**Kick-off: stage robot for the school shows**

Our touring team plays music and science shows in schools and builds its own stage equipment. It needs a small humanoid robot that drums, strikes chime bars, writes with a brush and marches on the spot. We will build one a year in our own workshop.

- **Size:** at least 500 mm tall, so that the back row sees it. It travels standing, arms down, in a case measuring 650 × 300 × 200 mm inside.
- **Mass:** 3.5 kg at most. One person lifts it onto the table.
- **Hands:** each carries a mallet or brush of up to 0.1 kg. Our grips are 19.5 mm wide, with two M3 cross holes 8 mm apart.
- **Reach:** chime bars hang at shoulder height, 300 mm to either side of the robot's middle.
- **Movement:** one mallet stroke a second. Marching means lifting each foot in turn. For the writing act it sits on a low box, with the knees folded by at least 110°.
- **Power:** our 11.1 V, 1.5 Ah packs, 90 × 34 × 24 mm. A pack lasts 0.3 hours at an average of 40 W. Its voltage can be read from the front, and it is changed without tools.
- **Safety:** one switch cuts all drives.
- **Falls:** it will fall on its back from standing. The electronics must not take the blow.
- **Repair:** a failed joint motor is replaced on tour with hand tools.
- **Look:** a friendly face with lit eyes that shows in a dim hall.
- **Control:** from a PC or a wireless pad. Indoor use only.
- **Cost:** up to 4,000 euros for bought parts and outside work on one robot. There is no money for tooling.

## Design

The marching decides the legs, so I start there. When one foot lifts, the other leg carries everything. I budget 2.7 kg, but my link estimates come to more: head 0.15, torso 0.74, pelvis 0.21, two arms 0.64 and two legs 1.26 kg make 3.0 kg, and the leads add 0.1 kg. I size for 3.1 kg plus two mallets.

**Joints from one size of servo**

Bare motors with precision reducers would need housings, encoders and drives of their own, and 4,000 euros won't cover that. I use bought serial servos, 41 × 21 × 29 mm, in two strengths: 2.5 N m and 1.3 N m at stall. I count on half the stall torque for about a minute and a third for long holding. Both strengths share one case, so the brackets share their hole patterns.

The robot has 26 axes. Each leg has yaw, roll and pitch at the hip, two knee pivots, and pitch and roll at the ankle. Each arm has pitch and roll at the shoulder, roll and pitch at the elbow, and a wrist. Waist and neck turn.

At hip and ankle I could stack the roll and pitch axes. A yoke between them takes 27 mm and the next servo another 10.5 mm to its axis. Over hip and ankle that adds 75 mm, and 565 mm becomes 640 mm, which leaves only 10 mm for padding in a 650 mm case. Instead the two axes cross at one point: the pitch servo lies in front, the roll servo behind it, and two bent holders join them. The elbow uses the same unit with weaker servos.

**Legs that lift and fold**

The hips are 65 mm apart, so the body must move 32.5 mm sideways to stand over one foot. From ankle to hip is 246 mm, and a lean of 8° gives 246 × sin 8° = 34 mm. The sole is 80 × 120 mm and reaches 26.5 mm inward and 53.5 mm outward from the ankle, which leaves room for error.

The standing hip's roll servo then holds the upper body at 32.5 mm and the free leg at 65 mm: 2.04 × 9.81 × 0.0325 + 0.63 × 9.81 × 0.065 = 1.05 N m. It gives 1.25 N m for a minute. That is enough to march, but not to stand on one leg for long. If the weight runs forward to the toe, the ankle sees 3.3 × 9.81 × 0.058 = 1.9 N m, which it can give only for a moment.

A single knee pivot saves two servos, 110 g in all. But the links' rear edges lie 10 mm behind the axis, and at the 110° fold they would cross for the first 10 / tan 35° = 14 mm. Two pivots 36 mm apart, each turning 65°, keep the rounded plate ends 16 mm apart. Thigh and shin can then lie in one plane and use the same side plate, eight times.

**Arms and hands**

From the robot's middle to the shoulder roll axis is 89 mm. Upper arm, forearm and hand add 98, 100 and 60 mm, so the tips reach 347 mm. With the arm level, its 0.32 kg acts about 110 mm out and the mallet, if its centre lies at the prong tips, 256 mm out: 0.35 + 0.25 = 0.6 N m. The shoulder pitch servo has 1.25 N m for this. The roll servo is a light one and has only 0.65 N m, so the arm can strike out there but shouldn't rest there. The hand is a two-pronged fork, 20 mm between the prongs, with M3 holes 8 mm apart for the grips.

**Plates, bearings and the sheet they need**

With one robot a year and no tooling, the frame is laser-cut 5052 aluminium, 2 mm for links and yokes and 1.5 mm for the holders. Printed nylon has about a thirty-fifth of the stiffness. It would need some 6.5 mm for the same bending stiffness, and each leg would grow by 9 mm between hips only 65 mm apart.

Sheet asks for inside bend radii of one thickness, and for seats reamed after bending so that they line up. Threads go only into the 2 mm sheet. White covers are acetal or painted aluminium. On the limbs, acetal takes no structural screw: the link's own screws pass through it and bear on metal.

Twenty hinges have the servo horn on one side and a 3 × 8 × 4 mm flanged ball bearing on the other. Neck, waist, hip yaw and shoulder pitch run on the servo's own bearings. At the waist and under each hip yaw servo an acetal ring takes the tilt off the shaft. The room for these rings is 3.5 mm and varies by 0.3 mm either way with horn and sheet. A ring faced to its own joint could need a lathe again with every new servo. So the rings are thinner, 3 mm at the waist and 3.05 mm at the hips, and steel shims under them fill the rest. Less 0.1 mm of play at the waist and 0.05 mm at the hips, that is 0.1 to 0.7 mm: three shims of 0.2 mm, one of 0.1 mm and one of 0.05 mm make up all of it in steps of 0.05 mm.

**Pack, boards and leads**

The pack lies across the belly, near the line of the feet. On the back it would stand behind the controller board and pull the weight toward the heels. It is strapped to a drawer that slides out under the raised left arm, held by a tongue and a thumb screw. Its leads leave through the drawer's door, so the power plug doesn't have to pass the hatch. A panel voltmeter sits in the chest below a 60 mm fan.

The rocker switch at the back opens the transistors that feed every servo. The servos have no brakes, so the robot sags when it is used. On a table it could then go over the edge onto a child, so before release it needs a safety line from torso to table that keeps it from falling off, proved by pushing it over near the edge. This need is missed. Even from the torso's floor, a single line must be 0.34 m long to let the robot stand. It then lets the torso land 0.34 m away on any side, at the very edge of a table 0.7 m deep. How many lines it takes, how long they are, and where they hold on torso and table clear of the arms, has to be worked out.

The torso's side plates reach back past the controller board and carry a cover with two foam pads. With mallets the robot weighs 3.3 kg and its centre is about 0.29 m up, so its fall is at most 3.3 × 9.81 × 0.29 = 9.4 J. The pads are 60 mm thick, and 30 mm wide so that they don't fold over. If they crush by half, 30 mm, the peak is 2 × 9.4 / 0.03 = 0.6 kN, and it goes into the side plates and cover. Pads 15 mm thick would do for the torso's own 0.74 × 9.81 × 0.41 = 3.0 J, but the loops of the leg leads behind the pelvis would hang about 6 mm further back than such pads and could be pinched.

Each leg's leads are tied at backpack, pelvis, hip, thigh and shin, so that a loose loop serves only one joint or pair of joints. A forked lead feeds two strong servos through a 5 A plug, because a servo's own 3 A plug can't feed both at stall.

The head is opal polycarbonate sheet round two aluminium frames. Two blue lamps stand in orange eye rings.

**Order of assembly**

Servos get their addresses first. Then come the crossed units, knees and pelvis, the links and covers, and the rings with their shims. The legs go into their hip yokes, the torso onto the waist, then arms and head. Leg leads are threaded bare, their contacts snap into the housings last, and the ties close once the slack is set.

**Check against the brief**

- Height: met, 565 mm over the crests against at least 500 mm.
- Case: met, 565 mm high, about 230 mm wide and 180 mm deep with arms down, back pads included, in 650 × 300 × 200 mm.
- Mass: met by estimate, 3.1 kg against 3.5 kg, though over my own budget. To be weighed.
- Reach: met, 347 mm for bars at 300 mm.
- Grips and payload: the grips fit. 0.1 kg with its centre at the prong tips is met for strokes, 0.6 N m against the roll servo's 1.3 N m at stall. Holding it level at the side, even for a minute, isn't shown: 0.6 against 0.65 N m is too close on an estimated arm, whose mass and centre have to be measured first.
- One stroke a second: a 65° wrist swing is well inside the servo's unloaded 350°/s. To be tested with a mallet.
- Marching: torque is sufficient on paper; balance is to be tested.
- Knee fold: met, 130° against 110°. Rising from it on one leg is beyond the servos: 2.8 × 9.81 × 0.095 = 2.6 N m against 2.5 N m at stall. So the robot must rise on both, with at most half of that, 1.3 N m, on each knee for a moment.
- Running time: 40 W × 0.3 h = 12 Wh from a 16.7 Wh pack. The 40 W is an estimate, to be tested.
- Voltage display and single switch: met. The meter faces forward and reads 4.5 to 30 V, where a full pack has 12.6 V; all 26 servos hang on the feed that the rocker opens.
- Pack change: needs no tools, but the reach to the plug under the backpack is to be tried by hand.
- Fall on the back: the pads and frame meet the floor before the board does. The loops of the leg leads reach 82 mm behind the leg axes, 345 mm up. When the robot lies on its heels and the half-crushed pads, the floor there is 62 + 28.6 × 345 / 422 = 85 mm behind the axes, so the loops stay off it. That holds only if the hips don't give in the blow, and the foam's crush is an assumption, so this needs a drop test.
- Motor replacement with hand tools: met at 23 joints, where screws, plugs and ties hold the servo and any bearing slides out by hand, and on paper at the other three. A new waist or hip yaw servo needs its shims chosen again: a feeler gauge measures the gap over the bare ring, and the shims fill the whole 0.1 to 0.7 mm without a lathe. The touring tool kit must hold the gauge and a set of shims for each kind of ring; the parts list has only the 0.2 mm shims so far. Before release this must be proved by changing the waist servo and one hip yaw servo with that kit.
- Face and eyes: to be judged in a dim hall.
- PC and wireless pad: met, with a link plug and a receiver on the torso floor.
- Cost: not costed, so the 4,000 euros isn't shown; bought parts and outside work have to be priced before release. The shared servo size, the repeated plates and the untooled sheet serve it.

One more weak spot: the joint ranges are limits in the controller, not stops, and can't all be used together. The soles stand 12 mm apart and meet if one standing leg yaws alone by 13°. The stored show turns only a lifted foot, by 8°, which takes 7 mm of the gap; motions added later must keep the soles apart too.

The model doesn't have the safety line.

design.py (build123d, millimetres) builds the pieces and their assembly, and ends with product, the parts list, where each made piece names the folder of its shop programs. Its other words: bodies: what moves as one, the first standing still; joins: how the copies of a body hold; joints: a tree, each at 0 in the pose drawn; flexible: thin and springy; cables: drawn only; order: each copy with the way it comes from, and how far; show: about six seconds of the product at work; yearly: how many are made in a year; spec: the ratings, loads, sizes and flows of such a product; drives: what moves each axis; tools: tool points with their payload; balances: it walks, flies, swims or balances. Part 1 of 3:

FILE: design.py
"""A 565 mm hobby humanoid: 26 serial servos between anodised sheet brackets, faced with white sheet."""
import math
from collections import defaultdict
from functools import cache

from build123d import *


X, Y, Z = Vector(1, 0, 0), Vector(0, 1, 0), Vector(0, 0, 1)  # the robot's left, back and up
O = Vector(0, 0, 0)

# ---- Sheet and holes. Every metal bend has an inside radius of one thickness, and only the thick sheet is tapped.
THICK, THIN = 2, 1.5
M2, M2_CLEAR, M3, M3_CLEAR = 2, 2.4, 3, 3.4
CLINCH_D, PIVOT_POST, BOARD_POST = 4.2, 4, 6  # self-clinching M3 standoffs and nut: hole and lengths
HEAD_PASS = 4.6  # lets the head of an M2 screw through a cover

# ---- Serial servo: output along z, tail toward -y
SERVO_W, SERVO_L, SERVO_H = 21, 41, 29
FACE = SERVO_H / 2
NOSE = SERVO_W / 2
TAIL = SERVO_L - NOSE
LUG, TAIL_LUG, LUG_DEPTH = 8.25, 28.25, 5  # M2 holes on 16.5 x 36.5 in both faces
LUGS = [(x, y) for y in (LUG, -TAIL_LUG) for x in (-LUG, LUG)]
SOCKET, SOCKET_DEPTH, PLUG_W, PLUG_T, PLUG_OUT = 6, 6, 8, 4, 1  # two keyed three-pole sockets in the tail, either side of the middle
HORN_D, HORN_T, HORN_HUB, HORN_PCD = 18, 3.1, 8, 14
HORN = FACE + 5  # the horn's face, and so half the inside of a yoke
HORN_PASS, HORN_EYE = 18.6, 7  # holes that pass the horn, and the head of a pivot screw
PILOT_D, PILOT_H = 7.95, 0.8  # the horn's spigot centres a bracket in its reamed seat
SEAMS = (-12, 0, 12)  # of the case, from its middle
RING = [(HORN_PCD / 2 * math.cos(math.radians(a)), HORN_PCD / 2 * math.sin(math.radians(a))) for a in range(0, 360, 45)]
HORN_SCREWS, DISC_SCREWS = RING[1::2], RING[::4]  # a light servo's horn takes four screws, a strong one's the whole ring

# ---- Leads and what holds them
SERVO_LEAD = 1.5  # the thickness of a flat three-core lead, 4.5 wide; in a tie the leads lie one on another
TIE_W, TIE_T, TIE_LOOP, TIE_HEAD, TIE_SLOT = 2.5, 1, 5, (5, 4.7, 3.6), (2, 3.5)  # strap, width inside its loop, head, slot in a sheet
MOUNT_S, MOUNT_H = 12.5, 3.6  # self-adhesive tie mount
FORK_L = 12  # the sleeved splice of a Y-lead
LEAD_HOLE, LEAD_BORE = 10, 7  # of the grommets in the hip yokes and the battery's door

# ---- Idle side of a hinge: flanged bearing F693ZZ
BEARING_D, BEARING_W, BEARING_INNER, RIM_D, RIM_T = 8, 4, 4.3, 9.5, 0.9
SEAT_D, LEAD_IN = BEARING_D, 0.3  # reamed H7 and countersunk: the bearing slides in by hand, up to its flange
BOSS = HORN + THICK + RIM_T - BEARING_W  # where the inner ring seats
DISC_D, DISC_T, DISC_RECESS = 19, 2, RIM_D + 0.2

# ---- Yokes
YOKE_W, LEG_RISE, SHOULDER_RISE, HAND_RISE = 20, 27, 30, 25
HIP_YOKE_W = 34  # round the yaw horn, where the thrust ring bears, and behind it
HIP_WAY = 17.5  # a leg's leads pass the yoke's rear leg this far above the roll axis
PRONG_L, PRONG_GAP = 35, 20
PRONG_W, PRONG_NOTCH, PRONG_HOLES = 20, 10, (11, 19)

# ---- Crossed joint: pitch servo in front, roll servo behind
HOLDER_W = SERVO_H + 2 * THIN
HOLDER_FRONT = BOSS - PIVOT_POST + THIN
HOLDER_TOP, HOLDER_L, REAR_HOLDER_L, HOLDER_GAP = 11.5, 33, 31.5, 4.5
LOUVRE_L, LOUVRE_W, LOUVRE_PITCH, LOUVRES, LOUVRE_AT = 10, 1.5, 3, 4, 20
NOTCH_W, NOTCH_DEPTH = 21, 4
ROLL_Y = NOSE + 0.5 + FACE  # middle of the roll servo
ROLL_HORN = ROLL_Y + HORN

# ---- Legs
HIP_X, LINK, KNEE_GAP = 32.5, 105, 36
ANKLE_Z = THICK + LEG_RISE
KNEE_Z = ANKLE_Z + LINK + KNEE_GAP / 2
HIP_Z = KNEE_Z + KNEE_GAP / 2 + LINK
SOLE_W, SOLE_L, SOLE_INNER, SOLE_TOE, SOLE_R = 80, 120, 26.5, 58, 8
HEEL_SCREWS = [(x, 34) for x in (-5, 5)]
SOLE_SCREWS = HORN_SCREWS[2:] + HEEL_SCREWS
SOLE_HOLES = [(x, y) for x in (-12, 40) for y in (-42, 52)] + [(15, -49)]
SOLE_SLOTS = [(0, -28, 24, 0), (27, -23, 18, 0), (31, 9, 30, -50), (21, 34, 14, 0)]  # x, y, length, angle
LEG_FRONT = 26  # so far ahead of the axes, the thigh cover swings 5 clear of the hip's leads
LINK_FLANGE, LINK_SCREW, SIDE_W, SIDE_BACK = 13, 8.5, 34, 2  # from the front: cover's flange and its screws, side cover's width and edge
THIGH_COVER, SHIN_COVER, LEG_SIDE = (17.5, 63), (4, 68), (20, 82)  # from the knee axis
LEG_SCREWS, LEG_SIDE_SCREWS = (33, 59), [(-3, 26), (-3, 66)]  # both pairs have one middle, so that the side cover, turned end for end, fits the shin
SHIN_WINDOW_W, SHIN_WINDOW_H = 29, 21
LANE_X, HIP_TIE, LINK_TIE, KNEE_TIE = -4, 18, 36, 23  # the leads' lane down a leg, and their ties: behind the hip's axis, from and behind the knee's
KNEE_FRONT, KNEE_W, KNEE_H, KNEE_EYE = 17, 35, 34, 8.5
KNEE_SCREWS = [(x, z) for x in (-11, 11) for z in (-13.5, 13.5)]
KNEE_HOLES = [(x * a, z * b) for a, b in ((5.5, 13.5), (14.5, 8)) for x in (-1, 1) for z in (-1, 1)]

# ---- Pelvis
PELVIS_Z = HIP_Z + LEG_RISE + HORN
PELVIS_W, PELVIS_BACK = 90, 34
BUNDLE_X, BUNDLE_TAB_W, PELVIS_TIE, PELVIS_TAB = 16, 48, 36, 41  # the legs' bundles of leads, and the tabs at backpack and pelvis that they are tied to
BAND_R, BAND_Y, BAND_W = 56, 25, 82
BAND_ANGLE = 2 * math.degrees(math.asin(BAND_W / 2 / BAND_R))
BAND_TABS, BAND_TAB_ANGLE, BAND_PLAY = (-18, 18), 8, 0.15  # tabs in slots of both plates
THRUST_D, THRUST_BORE, THRUST_CSK = 44, 29, 5.3
# The room for a thrust ring varies by 0.3 either way with horn and sheet: shims of 0.2, 0.1 and 0.05 pack each ring out to its own joint's gauged room less the play.
SHIM_T, SHIMS = 0.2, 2  # as drawn, in a joint of middling room
PACKING = SHIM_T * SHIMS
RING_ROOM, THRUST_PLAY, HIP_RING_PLAY = HORN - FACE - THIN, 0.1, 0.05
THRUST_T = RING_ROOM - THRUST_PLAY - PACKING
THRUST_SCREWS = [(x * (THRUST_D + THRUST_BORE) / 4, 0) for x in (-1, 1)]
HIP_RING_BORE, HIP_RING_RELIEF, HIP_RING_DEPTH = HORN_D + 0.2, 28, 1.8  # runs on the horn and clears the heads of the case screws
HIP_RING_T = RING_ROOM - HIP_RING_PLAY - PACKING

# ---- Torso
FLOOR_Z = PELVIS_Z + HORN
TORSO_H, WALL, CHEST, BELLY, BACK = 130, 54, -51, -33, 28
TOP_Z = FLOOR_Z + TORSO_H
SHOULDER_Z, WAISTLINE = 437, 402
FRAME_FLANGE, FRAME_SCREW, TAB_W = 13, 8.5, 12
TOP_SCREWS = [(y, TOP_Z - FRAME_SCREW) for y in (-38, 18)]  # y, z in the side plates
FLOOR_SCREWS = [(y, FLOOR_Z + FRAME_SCREW) for y in (-26, 15)]
FAN_Z, GRILLE_D, GRILLE_OPEN, GRILLE_HUB, SPOKE_W, SPOKES = 428, 78, 56, 30.5, 4, 4
HUB_SEAM_D, HUB_SEAM_W, ENGRAVED = 22, 0.6, 0.3  # the ring on the grille's hub
CHEST_W, CHEST_FOOT, CHEST_FOOT_W, CHEST_NECK_W, CHEST_NECK = 102, 348, 50, 70, 391
CHEST_TAB = 2  # under the middle of the chest plate's foot
CHEST_TOP_SCREW, CHEST_FOOT_SCREW, CHEST_SIDE_SCREW, CHEST_PITCH = TOP_Z - FRAME_SCREW, 353, 44.5, 12
CHEST_HOLES = [(s * x, z) for s in (-1, 1) for x, z in ((CHEST_SIDE_SCREW, 457.5), (CHEST_SIDE_SCREW, 412.5), (CHEST_PITCH, CHEST_FOOT_SCREW))]
BELLY_SCREWS = [(s * 20, 373) for s in (-1, 1)]  # into posts on the tray's lip
VENT_W, VENT_LOW = 38, 378
METER_Z, METER_W, METER_H, METER_PITCH = 365, 22.5, 13, 28
TRAY_Z, TRAY_H, TRAY_FRONT, TRAY_BACK, TRAY_FLANGE = 366.5, 20, -35, 13, 12
TRAY_TOP = TRAY_Z + THICK
TRAY_SCREWS = [(y, TRAY_TOP - 8) for y in (-22, 5)]
BATTERY_L, BATTERY_W, BATTERY_H, BATTERY_Y, STRAP_W, STRAP_T = 90, 34, 24, -8.5, 15, 1
BATTERY_ROOM = 1.5  # round the battery in its hatch
DRAWER_Z = TRAY_TOP + STRAP_T  # the strap passes under the drawer
BATTERY_X, BATTERY_Z = BATTERY_L / 2 - WALL, DRAWER_Z + THIN  # the pack butts on the right wall
DOOR_W, DOOR_TOP, DOOR_SCREW, TONGUE_W, TONGUE_PLAY = 41, 397, (17.5, 381), 16, 0.25
DOOR_WAY, DOOR_NECK = (1, 390), 8  # the pack's leads leave through the door; their grommet snaps down into its notch
PAD_SIZE, PAD_Y = (22, 12, 18), -12.5  # foam between door and pack, squeezed by 2
SIDE_WINDOW_AT, SIDE_WINDOW = (-2, 395), (36, 18)  # air inlet and way for the shoulder's lead
SWITCH_Z = FLOOR_Z + 15
CLIP_AT, CLIP_S, CLIP_H, CLIP_WAY = (22, 400.5), 8, 4.4, (5, 2)  # y, z on the side plates: holds the shoulder's flat lead clear of the window's edge
RADIO_AT, RADIO_SIZE, GYRO_AT, GYRO_SIZE = (-31, -3), (26, 30, 14), (26, 0), (16, 20, 6)  # on the torso floor
LINK_AT, BALANCE_AT, WHITE_PLUG = (-43, -27), (48, -22), (11, 6, 12.5)
PACK_Z, BOARD_W, BOARD_H, BOARD_T, BOARD_R = 426, 100, 64, 1.6, 2
BOARD_HOLES = [(x * 38, y * 24) for x in (-1, 1) for y in (-1, 1)]
BOARD_Y = BACK - THICK + BOARD_POST
# middle of each connector's pins, on the board as seen from behind
SIDES = (("right", -1), ("left", 1))
LEG_LEADS, ARM_LEADS, ROW_Y, ROW_PITCH, COLUMN_X = ("ankle", "knee", "hip", "hip yaw"), {"shoulder": -25, "forearm": 7.5, "upper arm": 25}, -8, 11, 45.5
HEADERS = {"battery": (-19, -19), "switch": (-2, -28), "waist": (0, ROW_Y), "neck": (0, 27),
           "fan": (-36, 3), "meter": (-36, 12), "radio": (35, 3), "gyro": (34, 12), "eyes": (-14, 27.5), "PC": (27, 27),
           **{f"{side} {part}": (-s * ROW_PITCH * k, ROW_Y) for side, s in SIDES for k, part in enumerate(LEG_LEADS, 1)},
           **{f"{side} {part}": (-s * COLUMN_X, y) for side, s in SIDES for part, y in ARM_LEADS.items()}}
BACK_H, BACK_SCREWS = 60, [(BACK - FRAME_SCREW, PACK_Z + z) for z in (-12, 24)]
PACK_Y = BOARD_Y + BOARD_T + 25  # the inside of the cover
PACK_BACK, PACK_LOW, PACK_TOP = PACK_Y + THICK, PACK_Z - BOARD_H / 2, PACK_Z + BOARD_H / 2
PACK_SCREWS = [(PACK_BACK - FRAME_SCREW, PACK_Z + z) for z in (-22, 22)]
PACK_TAB, BUNDLE_TIE, ARM_TIE = 12, PACK_LOW - 7, (42, PACK_TOP - 5)  # ties on the cover: the legs' on the tab under it, an arm's at its top
# A fall on the back lands on two foam pads, over the side plates' edges: the robot's 9.4 J crush them by half, at 0.6 kN, and they still keep the loops of the leg leads off the floor.
# The cover's four screws bear 2 kN, and nothing bears on the board.
BUMPER_SIZE, BUMPER_Z = (30, 50, 60), PACK_Z - 4

# ---- Arms
SHOULDER_X = WALL - FACE + HORN + SHOULDER_RISE
UPPER_ARM, FOREARM = 98, 100
ELBOW_Y = HORN - FACE  # the front plate runs straight from the servo's back to the elbow pivot
CRANK = 22.5  # the rear plate steps back this far above the elbow
CRANK_TIE = 32  # the leads to the elbow are tied on that step, this far back
EAR_X, EAR_D = 13, 6.5
ARM_HOLES = [(50, 7.5), (65, 10)]  # below the shoulder, diameter
OVAL_TOP, OVAL_W, OVAL_L, OVAL_TIP = 43, 31, 44, 15
OVAL_SCREWS, REAR_OVAL_SCREWS = [(-9.5, -51), (10, -75)], [(-9.5, -51), (9.5, -51)]
REAR_ARM_HOLES = [(0, -50), (0, -63)]
OVAL_HOLES = [(9.5, -51), (-10, -75), (0, -80)]
FORE_COVER, FORE_SCREWS, FORE_SIDE = (38, 64), (44, 58), (16, 66)  # from the elbow axis
FORE_FRONT, FORE_SIDE_SCREWS = 22.5, [(0, 22), (0, 60)]
SPACER_D, SPACER_L = 4.5, HORN - FACE

# ---- Head
NECK_Y = -5
NECK_Z = TOP_Z - THICK - FACE
HEAD_Z = NECK_Z + HORN
HEIGHT, HEAD_W, HEAD_D, HEAD_LOW, HEAD_TOP = 565, 86, 74, 476, 562
HEAD_SCREWS = (484.5, 554)
CREST_X, CREST_W, CREST_ROOT, FACE_H, FACE_Z = 36, 7, 1.2, 80, 520
EYE_X, EYE_Z, EYE_D, EYE_SPIGOT, LAMP_D = 23, 534, 20, 12, 8
NOSE_Z, NOSE_D, NOSE_L, EAR_Z, PEG_D, PEG_L = 529, 10, 15, 509, 9, 18
PEG_THREAD, PEG_DRILL = 7, 9
SMILE_W, SMILE_Z, SMILE_SAG = 43, 499, 2.5
SMILE = [(-SMILE_W / 2, SMILE_Z), (0, SMILE_Z - SMILE_SAG), (SMILE_W / 2, SMILE_Z)]
CHEEK_HOLES = [(x * 35.5, z) for x in (-1, 1) for z in (518.5, 540)]
CHIN_HOLES = [(-30, 496), (-13.5, 491.5), (0, 491), (13.5, 491.5), (30, 496)]
ROOF_SCREWS = [(x * 30, 0) for x in (-1, 1)]
LAMP_WAY = 21  # the lamp leads pass the neck this far in front of its axis
GROMMET_HOLE = 6

# ---- Fan 60 x 15 and rocker switch 21 x 15, as sold
FAN_S, FAN_T, FAN_P, FAN_HOLE, FAN_BORE, FAN_HUB, FAN_BLADES, FAN_ARM = 60, 15, 50, 4.3, 57, 29, 7, 2.4
FAN_HOLES = [(x * FAN_P / 2, y * FAN_P / 2) for x in (-1, 1) for y in (-1, 1)]
ROCKER_SWITCH_L = 21  # rim length, in front of the panel
ROCKER_SWITCH_W = 15  # rim width
ROCKER_SWITCH_RIM = 2  # rim thickness
ROCKER_SWITCH_CUT_L = 19.2  # cut-out length
ROCKER_SWITCH_CUT_W = 13  # cut-out width
ROCKER_SWITCH_PANEL_MIN = 0.8  # thinnest panel
ROCKER_SWITCH_PANEL_MAX = 2.5  # thickest panel
ROCKER_SWITCH_DEPTH = 12.5  # body depth behind the panel's front, without the tabs
ROCKER_SWITCH_TILT = 10  # tilt of the rocker to either side
ROCKER_SWITCH_TAB_W = 4.8  # width of the push-on tabs
ROCKER_SWITCH_TAB_L = 7.5  # length of the tabs
ROCKER_SWITCH_TABS = [[0, 0], [7, 0]]  # tabs' places, x and y

# ---- Low knurled thumb screw M3 x 6 and self-clinching nut M3, as sold
THUMB_L, THUMB_HEAD, THUMB_H, THUMB_GROOVES = 6, 12, 2.5, 34
CLINCH_NUT_D, CLINCH_NUT_H, CLINCH_SHANK = 6.3, 1.5, 0.9

LOW = (Align.CENTER, Align.MIN)
UP = (Align.CENTER, Align.CENTER, Align.MIN)


# ======================================================================== sketch helpers
def plane(origin, x, y):
    return Plane(Vector(origin), x_dir=x, z_dir=x.cross(y))


def u_section(on, width, height, t, r=None):
    """A U of sheet, width over its legs: the outside of its base lies on the x axis of the plane."""
    r = r or t
    with BuildSketch(on) as section:
        RectangleRounded(width, 2 * height, r + t, align=LOW)
        with Locations((0, t)):
            RectangleRounded(width - 2 * t, 2 * height, r, align=LOW, mode=Mode.SUBTRACT)
        Rectangle(width, height, align=LOW, mode=Mode.INTERSECT)
    return section.sketch


def l_section(on, height, t):
    """One bend and its leg: the origin is the outside corner, the flat comes from -x and the leg rises along y."""
    with BuildSketch(on) as section:
        with Locations((-2 * t, 2 * t)):
            Circle(2 * t)
            Circle(t, mode=Mode.SUBTRACT)
        Rectangle(2 * t, 2 * t, align=(Align.MAX, Align.MIN), mode=Mode.INTERSECT)
        with Locations((0, 2 * t)):
            Rectangle(t, height - 2 * t, align=(Align.MAX, Align.MIN))
    return section.sketch


def circles(on, *groups):
    """Circles on a plane, from groups of (diameter, places)."""
    with BuildSketch(on) as sketch:
        for d, places in groups:
            with Locations(*places):
                Circle(d / 2)
    return sketch.sketch


def outline(points, radius=0):
    """A polygon with rounded corners; a third number gives a corner a radius of its own."""
    area = sum(a[0] * b[1] - a[1] * b[0] for a, b in zip(points, points[1:] + points[:1]))
    with BuildSketch() as sketch:
        Polygon(*[p[:2] for p in points[::1 if area > 0 else -1]], align=None)
        for p in points:
            if r := p[2] if len(p) > 2 else radius:
                fillet(sketch.vertices().sort_by_distance((*p[:2], 0))[0], r)
    return sketch.sketch


def mirrored(half):
    """The points of an outline that is symmetric about y, from those of its right half."""
    return half + [(-p[0], *p[1:]) for p in half[::-1]]


def pivot(centre, tapped=()):
    """Hole groups of a pivot: the centre hole and the ring of eight."""
    return [(centre, [(0, 0)]), (M2_CLEAR, [p for p in RING if p not in tapped])] + [(M2, tapped)] * bool(tapped)


def seat_rims(part):
    """The edges of a piece's reamed seats."""
    return part.edges().filter_by(GeomType.CIRCLE).filter_by(lambda edge: edge.is_closed and abs(2 * edge.radius - SEAT_D) < 0.001)


def horn_seat(screws=RING):
    """Hole groups of a plate that is screwed to a horn."""
    return [(SEAT_D, [(0, 0)]), (M2_CLEAR, screws)]


def servo_seat():
    """Hole groups of a plate that is screwed to a servo's case, with the horn passing through it."""
    return [(HORN_PASS, [(0, 0)]), (M2_CLEAR, LUGS)]


def tie_slots(on, spots):
    """A pair of slots for a cable tie at each spot; the leads run along y."""
    with BuildSketch(on) as sketch:
        with Locations(*spots), GridLocations(TIE_LOOP + TIE_T, 0, 2, 1):
            RectangleRounded(*TIE_SLOT, 0.5)
    return sketch.sketch


def arc_slot(radius, width, middle, angle):
    """A square-ended slot along an arc about the origin."""
    ends = [(2 * radius * math.cos(math.radians(a)), 2 * radius * math.sin(math.radians(a))) for a in (middle - angle / 2, middle, middle + angle / 2)]
    with BuildSketch() as sketch:
        Circle(radius + width / 2)
        Circle(radius - width / 2, mode=Mode.SUBTRACT)
        Polygon((0, 0), *ends, align=None, mode=Mode.INTERSECT)
    return sketch.sketch


# ======================================================================== yokes and holders
def crown(rise):
    """Where the small hole enters the crown of a leg yoke's front bend, and the way it goes."""
    inward = (Y - Z).normalized()
    return Vector(0, THICK - HORN, rise - 2 * THICK) - inward * 2 * THICK, inward


def yoke(back, rise, base, disc=False, marked=False, rear_w=YOKE_W, rear=()):
    """A U on the pivot axis y, its base above with these hole groups: bearing in the front leg, horn on the rear one, which may be wider and have more holes."""
    front, half = -HORN - THICK, YOKE_W / 2
    with BuildPart() as part:
        extrude(u_section(plane((0, (back - HORN) / 2, rise), Y, -Z), back + HORN + 2 * THICK, rise + half, THICK), rear_w / 2, both=True)
        with BuildSketch(Plane.XZ):
            Circle(half)
            add(outline(mirrored([(half, 0), (rear_w / 2, rise - 3 * THICK), (rear_w / 2, rise)])))
        extrude(amount=2 * back, both=True, mode=Mode.INTERSECT)
        if rear_w > YOKE_W:
            with BuildSketch():
                Circle(rear_w / 2)
                Rectangle(rear_w, back + THICK, align=LOW)
                with Locations((0, front)):
                    Rectangle(YOKE_W, -front, align=LOW)
            extrude(amount=2 * rise, both=True, mode=Mode.INTERSECT)
        extrude(circles(plane((0, front, 0), X, -Z), *pivot(SEAT_D, DISC_SCREWS if disc else ())), THICK, mode=Mode.SUBTRACT)
        extrude(circles(plane((0, back, 0), X, -Z), *horn_seat(), *rear), THICK, mode=Mode.SUBTRACT)
        extrude(circles(Plane.XY.offset(rise), *base), -THICK, mode=Mode.SUBTRACT)
        chamfer(seat_rims(part).sort_by(Axis.Y)[0], LEAD_IN)
        if marked:
            mouth, inward = crown(rise)
            extrude(circles(Plane(mouth, x_dir=X, z_dir=inward), (M2_CLEAR, [(0, 0)])), 2 * THICK, both=True, mode=Mode.SUBTRACT)
    return part.part


def make_ankle_yoke():
    return yoke(ROLL_HORN, LEG_RISE, [(HORN_EYE, [(0, 0)]), (M2_CLEAR, HORN_SCREWS + HEEL_SCREWS)], disc=True, marked=True)


def make_hip_yoke():
    return yoke(ROLL_HORN, LEG_RISE, horn_seat(), disc=True, marked=True, rear_w=HIP_YOKE_W, rear=[(LEAD_HOLE, [(0, -HIP_WAY)])])


def make_shoulder_yoke():
    return yoke(HORN, SHOULDER_RISE, horn_seat(), disc=True)


def make_hand_yoke():
    return yoke(HORN, HAND_RISE, [(HORN_EYE, [(0, 0)]), (M2_CLEAR, HORN_SCREWS)])


def make_prong_fork():
    """The two prongs, each with two tines; a mallet is bolted between them."""
    with BuildPart() as fork:
        extrude(u_section(plane(O, X, -Z), PRONG_GAP + 2 * THICK, PRONG_L, THICK), PRONG_W / 2, both=True)
        with BuildSketch(Plane.YZ) as prong:
            Rectangle(PRONG_W, PRONG_L, align=(Align.CENTER, Align.MAX))
            with Locations((0, -PRONG_L)):
                SlotOverall(2 * PRONG_NOTCH, PRONG_NOTCH, rotation=90, mode=Mode.SUBTRACT)
            fillet(prong.vertices().group_by(Axis.Y)[0], THICK)
            with Locations(*[(0, -z) for z in PRONG_HOLES]):
                Circle(M3_CLEAR / 2, mode=Mode.SUBTRACT)
        extrude(amount=PRONG_GAP, both=True, mode=Mode.INTERSECT)
        extrude(circles(Plane.XY, (M2, HORN_SCREWS)), -THICK, mode=Mode.SUBTRACT)
    return fork.part


def make_front_holder():
    """The louvred U over the front of the pitch servo; its clinched post is the roll pivot."""
    with BuildPart() as holder:
        extrude(u_section(plane((0, -HOLDER_FRONT, -HOLDER_L), X, Y), HOLDER_W, HOLDER_FRONT - HOLDER_GAP, THIN), HOLDER_L + HOLDER_TOP)
        with BuildSketch(Plane.XZ):
            Circle(CLINCH_D / 2)
            with Locations((0, -LOUVRE_AT)), GridLocations(0, LOUVRE_PITCH, 1, LOUVRES):
                SlotOverall(LOUVRE_L, LOUVRE_W)
            with Locations((0, -HOLDER_L)):
                Trapezoid(NOTCH_W, NOTCH_DEPTH, 45, align=LOW)
        extrude(amount=HOLDER_FRONT, mode=Mode.SUBTRACT)
        extrude(circles(Plane.YZ, (M2_CLEAR, LUGS[0::2])), HOLDER_W, both=True, mode=Mode.SUBTRACT)
    return holder.part


def make_rear_holder():
    """Carries the roll servo on its web and reaches forward to the pitch servo"""
    back = ROLL_Y + FACE + THIN
    with BuildPart() as holder:
        extrude(u_section(plane((0, back, -REAR_HOLDER_L), -X, -Y), HOLDER_W, back - HOLDER_GAP, THIN), REAR_HOLDER_L + HOLDER_TOP)
        extrude(circles(Plane.XZ, *servo_seat()), -back, mode=Mode.SUBTRACT)
        with BuildSketch(Plane.YZ):
            with Locations(*LUGS[1::2]):
                Circle(M2_CLEAR / 2)
            with Locations((ROLL_Y - 2, NOSE - SERVO_L / 2)):
                RectangleRounded(16, 26, 4)  # lightening window
        extrude(amount=HOLDER_W, both=True, mode=Mode.SUBTRACT)
    return holder.part


def make_pivot_disc():
    """Caps the flange of a front bearing."""
    with BuildPart() as disc:
        Cylinder(DISC_D / 2, DISC_T, align=UP)
        Cylinder(DISC_RECESS / 2, RIM_T, align=UP, mode=Mode.SUBTRACT)
        extrude(circles(Plane.XY, *pivot(HORN_EYE)), DISC_T, mode=Mode.SUBTRACT)
    return disc.part


# ======================================================================== legs
def make_sole():
    """Drawn for the left foot about the ankle; turned over, it is the right one."""
    with BuildPart() as sole:
        with BuildSketch():
            with Locations((SOLE_W / 2 - SOLE_INNER, SOLE_L / 2 - SOLE_TOE)):
                RectangleRounded(SOLE_W, SOLE_L, SOLE_R)
            for x, y, length, angle in SOLE_SLOTS:
                with Locations((x, y)):
                    SlotOverall(length, 5, rotation=angle, mode=Mode.SUBTRACT)
        extrude(amount=THICK)
        extrude(circles(Plane.XY, (9, SOLE_HOLES), (M2, SOLE_SCREWS)), THICK, mode=Mode.SUBTRACT)
    return sole.part


def make_leg_plate():
    """Side of a thigh or shin, from the knee axis."""
    end, middle = YOKE_W / 2, LEG_SIDE_SCREWS[0][0]
    with BuildPart() as plate:
        with BuildSketch():
            add(outline([(-end, 0, 0), (-end, 5), (-LEG_FRONT, 20), (-LEG_FRONT, 68), (-end, LINK - 12), (-end, LINK, 0), (end, LINK, 0), (end, 0, 0)], 6))
            with Locations((0, 0), (0, LINK)):
                Circle(end)
            with Locations((middle - 1, sum(LEG_SCREWS) / 2)):
                RectangleRounded(16, 31, 4, mode=Mode.SUBTRACT)
            with Locations((middle, LINK - 27)):
                SlotOverall(15, 11, rotation=90, mode=Mode.SUBTRACT)
        extrude(amount=THICK)
        for y in (0, LINK):
            extrude(circles(plane((0, y, 0), X, Y), *pivot(SEAT_D)), THICK, mode=Mode.SUBTRACT)
        extrude(circles(Plane.XY, (M2_CLEAR, [(LINK_SCREW - LEG_FRONT, y) for y in LEG_SCREWS]), (M2, LEG_SIDE_SCREWS)), THICK, mode=Mode.SUBTRACT)
        chamfer(seat_rims(plate), LEAD_IN)
    return plate.part


def side_cover(front, span, heads, screws):
    """The white plate on the outside of a link."""
    with BuildPart() as cover:
        with BuildSketch():
            with Locations((SIDE_BACK - front + SIDE_W / 2, sum(span) / 2)):
                RectangleRounded(SIDE_W, span[1] - span[0], 10)
        extrude(amount=THIN)
        extrude(circles(Plane.XY, (HEAD_PASS, [(LINK_SCREW - front, y) for y in heads]), (M2_CLEAR, screws)), THIN, mode=Mode.SUBTRACT)
    return cover.part


def make_leg_side_cover():
    return side_cover(LEG_FRONT, LEG_SIDE, LEG_SCREWS, LEG_SIDE_SCREWS)


def front_cover(front, span, screws, way, window=False):
    """The white channel that ties the two side plates of a link, above (way 1) or below (way -1) its axis."""
    low = min(way * z for z in span)
    with BuildPart() as cover:
        extrude(u_section(plane((0, -front, low), X, Y), 2 * HORN, LINK_FLANGE, THICK), span[1] - span[0])
        if window:
            with BuildSketch(Plane.XZ), Locations((0, low)):
                RectangleRounded(SHIN_WINDOW_W, 2 * SHIN_WINDOW_H, 1)
            extrude(amount=front, mode=Mode.SUBTRACT)
        extrude(circles(Plane.YZ, (M2, [(LINK_SCREW - front, way * z) for z in screws])), HORN, both=True, mode=Mode.SUBTRACT)
    return cover.part


def make_thigh_cover():
    return front_cover(LEG_FRONT, THIGH_COVER, LEG_SCREWS, 1)


def make_shin_cover():
    return front_cover(LEG_FRONT, SHIN_COVER, LEG_SCREWS, -1, window=True)


KNEE_LUGS = [(y, s * (KNEE_GAP / 2 - LUG)) for y in (-LUG, TAIL_LUG) for s in (-1, 1)]


def make_knee_frame():
    """Holds the two knee servos, tails to the back, by their inner rows of holes"""
    edge = KNEE_GAP / 2 - HOLDER_GAP
    with BuildPart() as frame:
        extrude(u_section(plane((0, -KNEE_FRONT, 0), X, Y), HOLDER_W, KNEE_FRONT + TAIL + 1.5, THIN), KNEE_H / 2, both=True)
        with BuildSketch(Plane.YZ):
            corners = [(-KNEE_FRONT, KNEE_H / 2, 0), (-11, KNEE_H / 2), (-7.5, edge), (TAIL + 1.5, edge)]
            add(outline(corners + [(y, -z, *r) for y, z, *r in corners[::-1]], 2))
            with Locations((SERVO_L / 2 - NOSE, 0)):
                SlotOverall(28, 11, mode=Mode.SUBTRACT)  # way for the leads
        extrude(amount=HOLDER_W, both=True, mode=Mode.INTERSECT)
        extrude(circles(Plane.YZ, (M2_CLEAR, KNEE_LUGS)), HOLDER_W, both=True, mode=Mode.SUBTRACT)
        extrude(circles(Plane.XZ, (HORN_D, [(0, 0)]), (M2_CLEAR, KNEE_SCREWS)), KNEE_FRONT, mode=Mode.SUBTRACT)
    return frame.part


def make_knee_plate():
    with BuildPart() as plate:
        with BuildSketch():
            RectangleRounded(KNEE_W, KNEE_H, 1.5)
        extrude(amount=THICK)
        extrude(circles(Plane.XY, (KNEE_EYE, [(0, 0)]), (1.8, RING + KNEE_HOLES), (M2, KNEE_SCREWS)), THICK, mode=Mode.SUBTRACT)
    return plate.part


# ======================================================================== pelvis
def make_pelvis_plate():
    """Above and below the waist servo and the two hip yaw servos."""
    with BuildPart() as plate:
        with BuildSketch():
            with Locations((0, PELVIS_BACK)):
                RectangleRounded(PELVIS_W, 2 * BAND_R, 4, align=(Align.CENTER, Align.MAX))
            with Locations((0, BAND_Y)):
                Circle(BAND_R + BAND_PLAY + THIN, mode=Mode.INTERSECT)
                for a in BAND_TABS:
                    add(arc_slot(BAND_R - THIN / 2, THIN + 2 * BAND_PLAY, a - 90, BAND_TAB_ANGLE + 0.4), mode=Mode.SUBTRACT)
            with Locations((-HIP_X, 0), (HIP_X, 0)):
                Circle(HIP_YOKE_W / 2)  # the hips' thrust rings run here
            with Locations((0, PELVIS_BACK)):
                RectangleRounded(BUNDLE_TAB_W, 2 * (PELVIS_TAB - PELVIS_BACK), 3)
        extrude(amount=THIN)
        extrude(tie_slots(Plane.XY, [(s * BUNDLE_X, PELVIS_TIE) for _, s in SIDES]), THIN, mode=Mode.SUBTRACT)
        for x in (-HIP_X, 0, HIP_X):
            extrude(circles(plane((x, 0, 0), -X, -Y), *servo_seat()), THIN, mode=Mode.SUBTRACT)
        extrude(circles(Plane.XY, (M2_CLEAR, THRUST_SCREWS)), THIN, mode=Mode.SUBTRACT)
    return plate.part


def make_waist_band():
    """Drawn about the centre of its curve."""
    with BuildPart() as band:
        extrude(arc_slot(BAND_R - THIN / 2, THIN, -90, BAND_ANGLE), FACE, both=True)
        for a in BAND_TABS:
            extrude(arc_slot(BAND_R - THIN / 2, THIN, a - 90, BAND_TAB_ANGLE), FACE + THIN, both=True)
    return band.part


def make_thrust_ring():
    """Takes the torso's tilt off the waist servo's shaft."""
    with BuildPart() as ring:
        Cylinder(THRUST_D / 2, THRUST_T, align=UP)
        Cylinder(THRUST_BORE / 2, THRUST_T, align=UP, mode=Mode.SUBTRACT)
        with Locations(*[(x, y, THRUST_T) for x, y in THRUST_SCREWS]):
            CounterSinkHole(M2_CLEAR / 2, THRUST_CSK / 2, counter_sink_angle=90)
    return ring.part


def make_hip_thrust_ring():
    """Shut in round the yaw horn, between hip yoke and pelvis: its rim takes the leg's tilt off the servo's shaft"""
    with BuildPart() as ring:
        Cylinder(HIP_YOKE_W / 2, HIP_RING_T, align=UP)
        with Locations((0, 0, HIP_RING_T)):
            CounterBoreHole(HIP_RING_BORE / 2, HIP_RING_RELIEF / 2, HIP_RING_DEPTH)
        chamfer(ring.edges().filter_by(GeomType.CIRCLE).group_by(SortBy.RADIUS)[0].sort_by(Axis.Z)[-1], LEAD_IN)
    return ring.part


def make_thrust_shim():
    """Lies under the waist's thrust ring, on the same screws."""
    with BuildPart() as shim:
        Cylinder(THRUST_D / 2, SHIM_T, align=UP)
        extrude(circles(Plane.XY, (THRUST_BORE, [(0, 0)]), (M2_CLEAR, THRUST_SCREWS)), SHIM_T, mode=Mode.SUBTRACT)
    return shim.part


# ======================================================================== torso, each piece at its height in the robot
FRAME_FRONT = CHEST + 2 * THICK  # where the tabs for the chest plate start to bend


def make_torso_floor():
    rear = BACK - 2 * THICK
    with BuildPart() as floor:
        extrude(u_section(plane((0, rear - 2, FLOOR_Z), X, Z), 2 * WALL, FRAME_FLANGE, THICK), rear - 2 - BELLY)
        with BuildSketch(Plane.XY.offset(FLOOR_Z)):
            add(outline(mirrored([(TAB_W / 2, FRAME_FRONT), (TAB_W / 2, FRAME_FRONT + 2), (22, BELLY), (22, rear)])))
        extrude(amount=THICK)
        extrude(l_section(plane((0, CHEST, FLOOR_Z), -Y, Z), CHEST_FOOT_SCREW + 4 - FLOOR_Z, THICK), TAB_W / 2, both=True)
        extrude(l_section(plane((0, BACK, FLOOR_Z), Y, Z), TRAY_Z - 0.5 - FLOOR_Z, THICK), 16, both=True)  # switch panel
        with BuildSketch(Plane.XZ.offset(-BACK)), Locations((0, SWITCH_Z)):
            Rectangle(ROCKER_SWITCH_CUT_L + 0.2, ROCKER_SWITCH_CUT_W)  # 0.2 longer in a panel this thick
        extrude(amount=THICK, mode=Mode.SUBTRACT)
        extrude(circles(Plane.XY.offset(FLOOR_Z), *horn_seat()), THICK, mode=Mode.SUBTRACT)
        extrude(circles(Plane.XZ.offset(-CHEST), (M2, [(0, CHEST_FOOT_SCREW)])), -THICK, mode=Mode.SUBTRACT)
        extrude(circles(Plane.YZ, (M2, FLOOR_SCREWS)), WALL, both=True, mode=Mode.SUBTRACT)
    return floor.part


def make_torso_top():
    with BuildPart() as top:
        extrude(u_section(plane((0, FRAME_FRONT, TOP_Z), X, -Z), 2 * WALL, FRAME_FLANGE, THICK), BACK - FRAME_FRONT)
        extrude(l_section(plane((0, CHEST, TOP_Z), -Y, -Z), FRAME_FLANGE - 0.5, THICK), TAB_W / 2, both=True)
        extrude(circles(plane((0, NECK_Y, TOP_Z), -X, -Y), *servo_seat()), -THICK, mode=Mode.SUBTRACT)
        with BuildSketch(plane((0, NECK_Y, TOP_Z), X, Y)):
            with BuildLine(mode=Mode.PRIVATE) as way:
                CenterArc((0, 0), LAMP_WAY, -155, 130)
            SlotArc(way.wire(), 6)  # the lamp leads swing here with the head
        extrude(amount=-THICK, mode=Mode.SUBTRACT)
        extrude(circles(Plane.XZ.offset(-CHEST), (M2, [(0, CHEST_TOP_SCREW)])), -THICK, mode=Mode.SUBTRACT)
        extrude(circles(Plane.YZ, (M2, TOP_SCREWS)), WALL, both=True, mode=Mode.SUBTRACT)
    return top.part


def torso_side():
    """It reaches back past the controller board, and carries the backpack's cover"""
    wall = Plane.YZ.offset(WALL)
    with BuildPart() as side:
        with BuildSketch(wall):
            add(outline([(FRAME_FRONT, TOP_Z), (FRAME_FRONT, WAISTLINE), (TRAY_FRONT, WAISTLINE - 8), (TRAY_FRONT, FLOOR_Z), (BACK, FLOOR_Z),
                         (BACK, PACK_LOW), (PACK_BACK, PACK_LOW), (PACK_BACK, PACK_TOP), (BACK, PACK_TOP), (BACK, TOP_Z)], 3))
            with Locations((BOARD_Y + 6, PACK_Z)):
                RectangleRounded(16, 48, 4, mode=Mode.SUBTRACT)  # air inlet
            with Locations(SIDE_WINDOW_AT):
                RectangleRounded(*SIDE_WINDOW, 3, mode=Mode.SUBTRACT)
        extrude(amount=THICK)
        extrude(l_section(plane((WALL + THICK, CHEST, SHOULDER_Z), -Y, -X), WALL + THICK - CHEST_SIDE_SCREW + 4, THICK), TAB_W / 2, both=True)
        extrude(circles(plane((WALL, 0, SHOULDER_Z), Y, Z), *servo_seat()), THICK, mode=Mode.SUBTRACT)
        extrude(circles(wall, (M2_CLEAR, TOP_SCREWS + FLOOR_SCREWS + TRAY_SCREWS + BACK_SCREWS + PACK_SCREWS)), THICK, mode=Mode.SUBTRACT)
        extrude(circles(Plane.XZ.offset(-CHEST), (M2, [(CHEST_SIDE_SCREW, SHOULDER_Z)])), -THICK, mode=Mode.SUBTRACT)
    return side.part


def make_left_torso_side():
    """With the arm raised, the battery's drawer slides out through its hatch"""
    blank, wall, sill = torso_side(), Plane.YZ.offset(WALL), TRAY_TOP - 0.5
    with BuildPart() as side:
        add(blank)
        with BuildSketch(wall), Locations((BATTERY_Y, sill)):
            RectangleRounded(BATTERY_W + 2 * BATTERY_ROOM, BATTERY_Z + BATTERY_H + STRAP_T + BATTERY_ROOM - sill, 2, align=LOW)
        extrude(amount=THICK, mode=Mode.SUBTRACT)
        extrude(circles(wall, (CLINCH_D, [DOOR_SCREW])), THICK, mode=Mode.SUBTRACT)
    return side.part


def make_right_torso_side():
    """Its slot takes the tongue of the battery's drawer"""
    blank = torso_side()
    with BuildPart() as side:
        add(blank)
        with BuildSketch(Plane.YZ.offset(WALL)), Locations((BATTERY_Y, DRAWER_Z + THIN / 2)):
            Rectangle(TONGUE_W + 2 * TONGUE_PLAY, THIN + 2 * TONGUE_PLAY)
        extrude(amount=THICK, mode=Mode.SUBTRACT)
        mirror(about=Plane.YZ, mode=Mode.REPLACE)
    return side.part


def make_battery_tray():
    """Its lip is the white bar behind the belly; its flanges point down, out of the drawer's way."""
    start = TRAY_FRONT + 2 * THICK
    lip = WALL - 2 * THICK - 1
    with BuildPart() as tray:
        extrude(u_section(plane((0, start + 2, TRAY_TOP), X, -Z), 2 * WALL, TRAY_FLANGE, THICK), TRAY_BACK - start - 2)
        with BuildSketch(Plane.XY.offset(TRAY_Z)), Locations((0, start)):
            Rectangle(2 * lip, 2, align=LOW)
        extrude(amount=THICK)
        extrude(l_section(plane((0, TRAY_FRONT, TRAY_Z), -Y, Z), TRAY_H, THICK), lip, both=True)
        with BuildSketch(Plane.XZ.offset(-TRAY_FRONT)):
            with Locations((0, TRAY_Z + TRAY_H)):
                RectangleRounded(VENT_W + 12, TRAY_H - 2, 3)  # keeps the belly vent open
            with Locations(*BELLY_SCREWS):
                Circle(M2 / 2)
        extrude(amount=-THICK, mode=Mode.SUBTRACT)
        with BuildSketch(Plane.XY.offset(TRAY_Z)), Locations((0, BATTERY_Y)), GridLocations(30, 0, 3, 1):
            RectangleRounded(24, 26, 4)  # lightening windows
        extrude(amount=THICK, mode=Mode.SUBTRACT)
        extrude(circles(Plane.YZ, (M2, TRAY_SCREWS)), WALL, both=True, mode=Mode.SUBTRACT)
    return tray.part


def make_battery_drawer():
    """The pack is strapped to it on the bench; its upturned end shuts the hatch, and a thumb screw holds it there"""
    door, half, tongue, shoulder = WALL + THICK, BATTERY_W / 2, TONGUE_W / 2, 0.5 - WALL
    bend, foot = door - THIN, DRAWER_Z + 3 * THIN
    edge = [(bend, half), (shoulder, half, 2), (shoulder, tongue), (-door, tongue), (-door - 2, tongue - 2)]
    with BuildPart() as drawer:
        with BuildSketch(plane((0, BATTERY_Y, DRAWER_Z), X, Y)):
            add(outline(edge + [(x, -y, *r) for x, y, *r in edge[::-1]]))
            with Locations((BATTERY_X, 0)), GridLocations(48, 0, 2, 1):
                RectangleRounded(30, 22, 4, mode=Mode.SUBTRACT)
        extrude(amount=THIN)
        extrude(l_section(plane((door + THIN, BATTERY_Y, DRAWER_Z), X, Z), foot - DRAWER_Z, THIN), half, both=True)
        with BuildSketch(Plane.YZ.offset(door)):
            with Locations((BATTERY_Y, foot)):
                RectangleRounded(DOOR_W, DOOR_TOP - foot, 2, align=LOW)
            with Locations((DOOR_SCREW[0] - THUMB_HEAD / 2, DOOR_SCREW[1])):
                SlotCenterToCenter(THUMB_HEAD, THUMB_HEAD)
            with Locations(DOOR_SCREW):
                Circle(M3_CLEAR / 2, mode=Mode.SUBTRACT)
            with Locations(DOOR_WAY):
                Circle(LEAD_HOLE / 2, mode=Mode.SUBTRACT)
                Rectangle(DOOR_NECK, LEAD_HOLE, align=LOW, mode=Mode.SUBTRACT)
        extrude(amount=THIN)
    return drawer.part


def make_back_plate():
    """Carries the controller board"""
    back = plane((0, BACK, PACK_Z), X, Z)
    with BuildPart() as plate:
        extrude(u_section(plane((0, BACK, PACK_Z), -X, -Y), 2 * WALL, LINK_FLANGE, THICK), BACK_H / 2, both=True)
        with BuildSketch(back), GridLocations(23, 0, 3, 1):
            RectangleRounded(20, 44, 4)  # air inlets
        extrude(amount=THICK, mode=Mode.SUBTRACT)
        extrude(circles(back, (CLINCH_D, BOARD_HOLES)), THICK, mode=Mode.SUBTRACT)
        extrude(circles(Plane.YZ, (M2, BACK_SCREWS)), WALL, both=True, mode=Mode.SUBTRACT)
    return plate.part


def make_controller_board():
    with BuildPart() as board:
        with BuildSketch():
            RectangleRounded(BOARD_W, BOARD_H, BOARD_R)
        extrude(amount=BOARD_T)
        extrude(circles(Plane.XY, (3.2, BOARD_HOLES)), BOARD_T, mode=Mode.SUBTRACT)
    return board.part


def make_backpack_cover():
    """Screwed between the side plates, clear of the board; open above and below for air and leads"""
    back = plane((0, PACK_BACK, 0), X, Z)
    with BuildPart() as cover:
        extrude(u_section(plane((0, PACK_BACK, PACK_Z), -X, -Y), 2 * WALL, FRAME_FLANGE, THICK), BOARD_H / 2, both=True)
        with BuildSketch(back), Locations((0, PACK_LOW)):
            RectangleRounded(BUNDLE_TAB_W, 2 * PACK_TAB, 3)
        extrude(amount=THICK)
        with BuildSketch(back), Locations((0, PACK_Z)), GridLocations(0, 7, 1, 7):
            SlotOverall(2 * (WALL + THICK - BUMPER_SIZE[0] - 1), 4)  # between the pads
        extrude(amount=THICK, mode=Mode.SUBTRACT)
        extrude(tie_slots(back, [(s * x, z) for _, s in SIDES for x, z in ((BUNDLE_X, BUNDLE_TIE), ARM_TIE)]), THICK, mode=Mode.SUBTRACT)
        extrude(circles(Plane.YZ, (M2, PACK_SCREWS)), WALL, both=True, mode=Mode.SUBTRACT)
    return cover.part


FAN_SCREWS = [(x, FAN_Z + z) for x, z in FAN_HOLES]
BROW_HOLES = [(x, CHEST_TOP_SCREW) for x in (-CHEST_PITCH, 0, CHEST_PITCH)]
CHEST_SCREWS = [(-CHEST_SIDE_SCREW, SHOULDER_Z), (CHEST_SIDE_SCREW, SHOULDER_Z), (0, CHEST_FOOT_SCREW)]
METER_SCREWS = [(x * METER_PITCH / 2, METER_Z) for x in (-1, 1)]


def make_chest_plate():
    """Drawn flat; y is the height in the robot."""
    with BuildSketch() as vent:
        with Locations((0, FAN_Z)):
            Circle(FAN_Z - VENT_LOW)
            Circle(GRILLE_D / 2, mode=Mode.SUBTRACT)
            Rectangle(VENT_W, 2 * FAN_S, align=(Align.CENTER, Align.MAX), mode=Mode.INTERSECT)
    with BuildPart() as plate:
        with BuildSketch():
            add(outline(mirrored([(CHEST_W / 2, TOP_Z - 1), (CHEST_W / 2, WAISTLINE), (CHEST_NECK_W / 2, CHEST_NECK), (CHEST_FOOT_W / 2, CHEST_FOOT)]), 5))
            add(outline(mirrored([(TAB_W / 2 + CHEST_TAB, CHEST_FOOT + CHEST_TAB, 0), (TAB_W / 2 - CHEST_TAB, CHEST_FOOT - CHEST_TAB)]), 1))
            add(vent.sketch, mode=Mode.SUBTRACT)
            with Locations((0, METER_Z)):
                Rectangle(METER_W + 0.4, METER_H + 0.4, mode=Mode.SUBTRACT)
        extrude(amount=THICK)
        extrude(circles(Plane.XY, (FAN_BORE, [(0, FAN_Z)]), (M3_CLEAR, FAN_SCREWS), (M2_CLEAR, BROW_HOLES + CHEST_SCREWS + BELLY_SCREWS + METER_SCREWS + CHEST_HOLES)), THICK, mode=Mode.SUBTRACT)
    return plate.part


def make_grille():
    """The iris: four spokes that leave the hub at a tangent."""
    with BuildSketch() as openings:
        Circle(GRILLE_OPEN / 2)
        Circle(GRILLE_HUB / 2 + 0.1, mode=Mode.SUBTRACT)
        with PolarLocations(GRILLE_HUB / 2, SPOKES, 45):
            Rectangle(SPOKE_W, GRILLE_OPEN / 2, align=(Align.MAX, Align.MAX), mode=Mode.SUBTRACT)
    with BuildPart() as grille:
        with BuildSketch(), Locations((0, FAN_Z)):
            Circle(GRILLE_D / 2)
            add(openings.sketch, mode=Mode.SUBTRACT)
        extrude(amount=THICK)
        extrude(circles(Plane.XY, (M3_CLEAR, FAN_SCREWS), (M2_CLEAR, BROW_HOLES)), THICK, mode=Mode.SUBTRACT)
        with BuildSketch(Plane.XY.offset(THICK)), Locations((0, FAN_Z)):
            Circle((HUB_SEAM_D + HUB_SEAM_W) / 2)
            Circle((HUB_SEAM_D - HUB_SEAM_W) / 2, mode=Mode.SUBTRACT)
        extrude(amount=-ENGRAVED, mode=Mode.SUBTRACT)
    return grille.part


# ======================================================================== arms, from the shoulder roll axis
def arm_plate_top(lower):
    """The eared top of an upper arm plate, continued by the points lower."""
    with BuildSketch() as sketch:
        add(outline(mirrored([(NOSE, -TAIL_LUG, 0), (NOSE, -TAIL_LUG - 5), (OVAL_W / 2 - 0.5, -52)] + lower), 4))
        with Locations((0, -TAIL_LUG)):
            SlotOverall(2 * EAR_X + EAR_D, EAR_D)
        with Locations(*LUGS[2:], (-EAR_X, -TAIL_LUG), (EAR_X, -TAIL_LUG)):
            Circle(M2_CLEAR / 2, mode=Mode.SUBTRACT)
    return sketch.sketch

def make_front_arm_plate():
    end, neck = YOKE_W / 2, 13 - UPPER_ARM
    with BuildPart() as plate:
        with BuildSketch():
            add(arm_plate_top([(OVAL_W / 2 - 0.5, -74), (12.5, neck + 3, 1), (6.5, neck + 2, 2), (6.5, neck - 3, 2), (end, neck - 7), (end, -UPPER_ARM, 0)]))
            with Locations((0, -UPPER_ARM)):
                Circle(end)
        extrude(amount=THICK)
        extrude(circles(plane((0, -UPPER_ARM, 0), X, Y), *pivot(SEAT_D, DISC_SCREWS)), THICK, mode=Mode.SUBTRACT)
        extrude(circles(Plane.XY, *[(d, [(0, -y)]) for y, d in ARM_HOLES], (M2, OVAL_SCREWS), (M2_CLEAR, OVAL_HOLES)), THICK, mode=Mode.SUBTRACT)
        chamfer(seat_rims(plate).sort_by(Axis.Z)[-1], LEAD_IN)
    return plate.part


def make_rear_arm_plate():
    """Steps back to the horn of the elbow's roll servo; z points to the back"""
    step, crank, end = ELBOW_Y + ROLL_HORN - FACE, CRANK - UPPER_ARM, YOKE_W / 2
    with BuildPart() as plate:
        extrude(arm_plate_top([(OVAL_W / 2 - 0.5, -64), (end, crank + 6, 1), (end, crank + 2 * THICK, 0)]), THICK)
        extrude(l_section(plane((0, crank, 0), -Y, Z), step - THICK, THICK), end, both=True)
        extrude(l_section(plane((0, crank + THICK, step + THICK), Z, -Y), CRANK + THICK, THICK), end, both=True)
        with BuildSketch(Plane.XY.offset(step)), Locations((0, -UPPER_ARM)):
            Circle(end)
        extrude(amount=THICK)
        extrude(circles(plane((0, -UPPER_ARM, step), X, Y), *horn_seat()), THICK, mode=Mode.SUBTRACT)
        extrude(circles(Plane.XY, (ARM_HOLES[0][1], REAR_ARM_HOLES), (M2, REAR_OVAL_SCREWS)), THICK, mode=Mode.SUBTRACT)
    return plate.part


def oval():
    """The outline of an upper arm cover, with its tongue toward the elbow."""
    half, top, tip = OVAL_W / 2, -OVAL_TOP, -OVAL_TOP - OVAL_L
    with BuildSketch() as sketch:
        with BuildLine():
            ThreePointArc((11.5, top - 5.5), (0, top), (-11.5, top - 5.5))
            for s in (-1, 1):
                ThreePointArc((s * 11.5, top - 5.5), (s * half, top - 20), (s * 12.5, tip + 9))
                Line((s * 12.5, tip + 9), (s * OVAL_TIP / 2, tip + 5))
            ThreePointArc((-OVAL_TIP / 2, tip + 5), (0, tip), (OVAL_TIP / 2, tip + 5))
        make_face()
    return sketch.sketch


def make_front_oval_cover():
    with BuildPart() as cover:
        extrude(oval(), THIN, dir=Z)
        extrude(circles(Plane.XY, *[(d, [(0, -y)]) for y, d in ARM_HOLES], (M2_CLEAR, OVAL_SCREWS + OVAL_HOLES)), THIN, mode=Mode.SUBTRACT)
    return cover.part


def make_rear_oval_cover():
    """Ends above the step in the rear plate"""
    with BuildPart() as cover:
        extrude(oval(), THIN, dir=Z)
        split(bisect_by=plane((0, CRANK - UPPER_ARM + 2 * THICK + 0.5, 0), Z, X))
        extrude(circles(Plane.XY, (ARM_HOLES[0][1], REAR_ARM_HOLES), (M2_CLEAR, REAR_OVAL_SCREWS)), THIN, mode=Mode.SUBTRACT)
    return cover.part


WRIST_LUGS = [(x, FOREARM - TAIL_LUG) for x in (-LUG, LUG)]


def make_forearm_plate():
    """From the elbow axis to the tail of the wrist servo. Outline"""
    end, tip = YOKE_W / 2, FOREARM - TAIL_LUG + 4
    with BuildPart() as plate:
        with BuildSketch():
            add(outline([(-end, 0, 0), (-end, 12), (-FORE_FRONT, FORE_COVER[0] - 4), (-FORE_FRONT, FORE_COVER[1] + 2), (-12, tip, 3), (12, tip, 3), (12, 30), (end, 12), (end, 0, 0)], 6))
            Circle(end)
            with Locations((-1, sum(FORE_SIDE) / 2)):
                RectangleRounded(15, 29, 4, mode=Mode.SUBTRACT)
        extrude(amount=THICK)
        extrude(circles(Plane.XY, *pivot(SEAT_D), (M2_CLEAR, WRIST_LUGS + [(LINK_SCREW - FORE_FRONT, y) for y in FORE_SCREWS]), (M2, FORE_SIDE_SCREWS)), THICK, mode=Mode.SUBTRACT)
        chamfer(seat_rims(plate), LEAD_IN)
    return plate.part


def make_forearm_cover():
    return front_cover(FORE_FRONT, FORE_COVER, FORE_SCREWS, -1)


def make_forearm_side_cover():
    return side_cover(FORE_FRONT, FORE_SIDE, FORE_SCREWS, FORE_SIDE_SCREWS)


# ======================================================================== head; on upright panels y is the height in the robot
HEAD_IN_W, HEAD_IN_D = HEAD_W - 2 * THICK, HEAD_D - 2 * THICK
HEAD_TAB_HOLES = (HEAD_TOP - THICK - HEAD_SCREWS[1], HEAD_SCREWS[0] - HEAD_Z)
PANEL_SCREWS = [(0, z) for z in HEAD_SCREWS]


def make_head_frame():
    """The head's floor on the neck horn."""
    tab = HEAD_TAB_HOLES[1] + 4
    with BuildPart() as frame:
        with BuildSketch():
            RectangleRounded(HEAD_IN_W - 4 * THICK, HEAD_IN_D - 4 * THICK, 5)
            with GridLocations(50, 40, 2, 2):
                Circle(7, mode=Mode.SUBTRACT)
        extrude(amount=THICK)
        for out, size in ((X, HEAD_IN_W), (-X, HEAD_IN_W), (Y, HEAD_IN_D), (-Y, HEAD_IN_D)):
            extrude(l_section(plane(out * size / 2, out, Z), tab, THICK), TAB_W / 2, both=True)
        for side in (Plane.XZ, Plane.YZ):
            extrude(circles(side, (M2, [(0, z) for z in HEAD_TAB_HOLES])), HEAD_W, both=True, mode=Mode.SUBTRACT)
        extrude(circles(Plane.XY, *horn_seat(HORN_SCREWS), (GROMMET_HOLE, [(0, -LAMP_WAY)]), (M2, ROOF_SCREWS)), THICK, mode=Mode.SUBTRACT)
    return frame.part


def head_wall(width):
    with BuildSketch() as sketch:
        with Locations((0, HEAD_LOW)):
            RectangleRounded(width, HEAD_TOP - HEAD_LOW, 2, align=LOW)
        with Locations(*PANEL_SCREWS):
            Circle(M2_CLEAR / 2, mode=Mode.SUBTRACT)
    return sketch.sketch


def make_head_front():
    """The frame behind the face, with its two crests."""
    with BuildPart() as panel:
        with BuildSketch() as sketch:
            add(head_wall(HEAD_W))
            with Locations((-CREST_X, HEAD_TOP), (CREST_X, HEAD_TOP)):
                RectangleRounded(CREST_W, 2 * (HEIGHT - HEAD_TOP), 1)
            fillet([v for v in sketch.vertices() if abs(v.Y - HEAD_TOP) < 0.01 and abs(v.X) < CREST_X + CREST_W / 2 + 0.01], CREST_ROOT)  # left by the cutter
            with Locations((0, FACE_Z - 1)):
                RectangleRounded(63, 60, 3, mode=Mode.SUBTRACT)
        extrude(amount=THICK)
        extrude(circles(Plane.XY, (M2_CLEAR, CHEEK_HOLES)), THICK, mode=Mode.SUBTRACT)
    return panel.part


def make_head_back():
    with BuildPart() as panel:
        extrude(head_wall(HEAD_W), THICK)
    return panel.part


def make_head_side():
    with BuildPart() as panel:
        extrude(head_wall(HEAD_IN_D), THICK)
        extrude(circles(Plane.XY, (M3_CLEAR, [(0, EAR_Z)]), (11, [(-10, 541)])), THICK, mode=Mode.SUBTRACT)
    return panel.part


def make_head_roof():
    with BuildPart() as panel:
        with BuildSketch():
            RectangleRounded(HEAD_IN_W - 0.4, HEAD_IN_D - 0.4, 1)
        extrude(amount=THICK)
        extrude(circles(Plane.XY, (M2_CLEAR, ROOF_SCREWS)), THICK, mode=Mode.SUBTRACT)
    return panel.part


def make_face_plate():
    with BuildPart() as face:
        with BuildSketch():
            with Locations((0, FACE_Z)):
                RectangleRounded(HEAD_W - 1, FACE_H, 5)
            with BuildLine(mode=Mode.PRIVATE) as smile:
                ThreePointArc(*SMILE)
            SlotArc(smile.wire(), THICK, mode=Mode.SUBTRACT)
        extrude(amount=THICK)
        extrude(circles(Plane.XY, (EYE_SPIGOT + 0.4, [(-EYE_X, EYE_Z), (EYE_X, EYE_Z)]), (M3_CLEAR, [(0, NOSE_Z)]), (M2_CLEAR, PANEL_SCREWS + CHEEK_HOLES), (1.8, CHIN_HOLES)), THICK, mode=Mode.SUBTRACT)
    return face.part


EYE_T, EYE_DEPTH, EYE_BORE = 2, 3, LAMP_D + 0.3


def make_eye_ring():
    with BuildPart() as ring:
        Cylinder(EYE_D / 2, EYE_T, align=UP)
        with Locations((0, 0, -EYE_DEPTH)):
            Cylinder(EYE_SPIGOT / 2, EYE_DEPTH, align=UP)
        chamfer(ring.edges().sort_by(Axis.Z)[0], LEAD_IN)
        Hole(EYE_BORE / 2)
    return ring.part


def peg(d, length):
    """A domed peg with an M3 hole in its foot."""
    point = 1.25 / math.tan(math.radians(59))
    with BuildPart() as part:
        with BuildSketch(Plane.XZ):
            with BuildLine():
                Polyline((0, length), (0, PEG_DRILL + point), (1.25, PEG_DRILL), (1.25, PEG_THREAD), (M3 / 2, PEG_THREAD), (M3 / 2, 0), (d / 2, 0), (d / 2, length - d / 2))
                RadiusArc((d / 2, length - d / 2), (0, length), -d / 2)
            make_face()
        revolve(axis=Axis.Z)
    return part.part


def make_nose():
    return peg(NOSE_D, NOSE_L)


def make_ear():
    return peg(PEG_D, PEG_L)


# ======================================================================== bought parts
SHAFT_D, SHAFT_IN = 6, 10
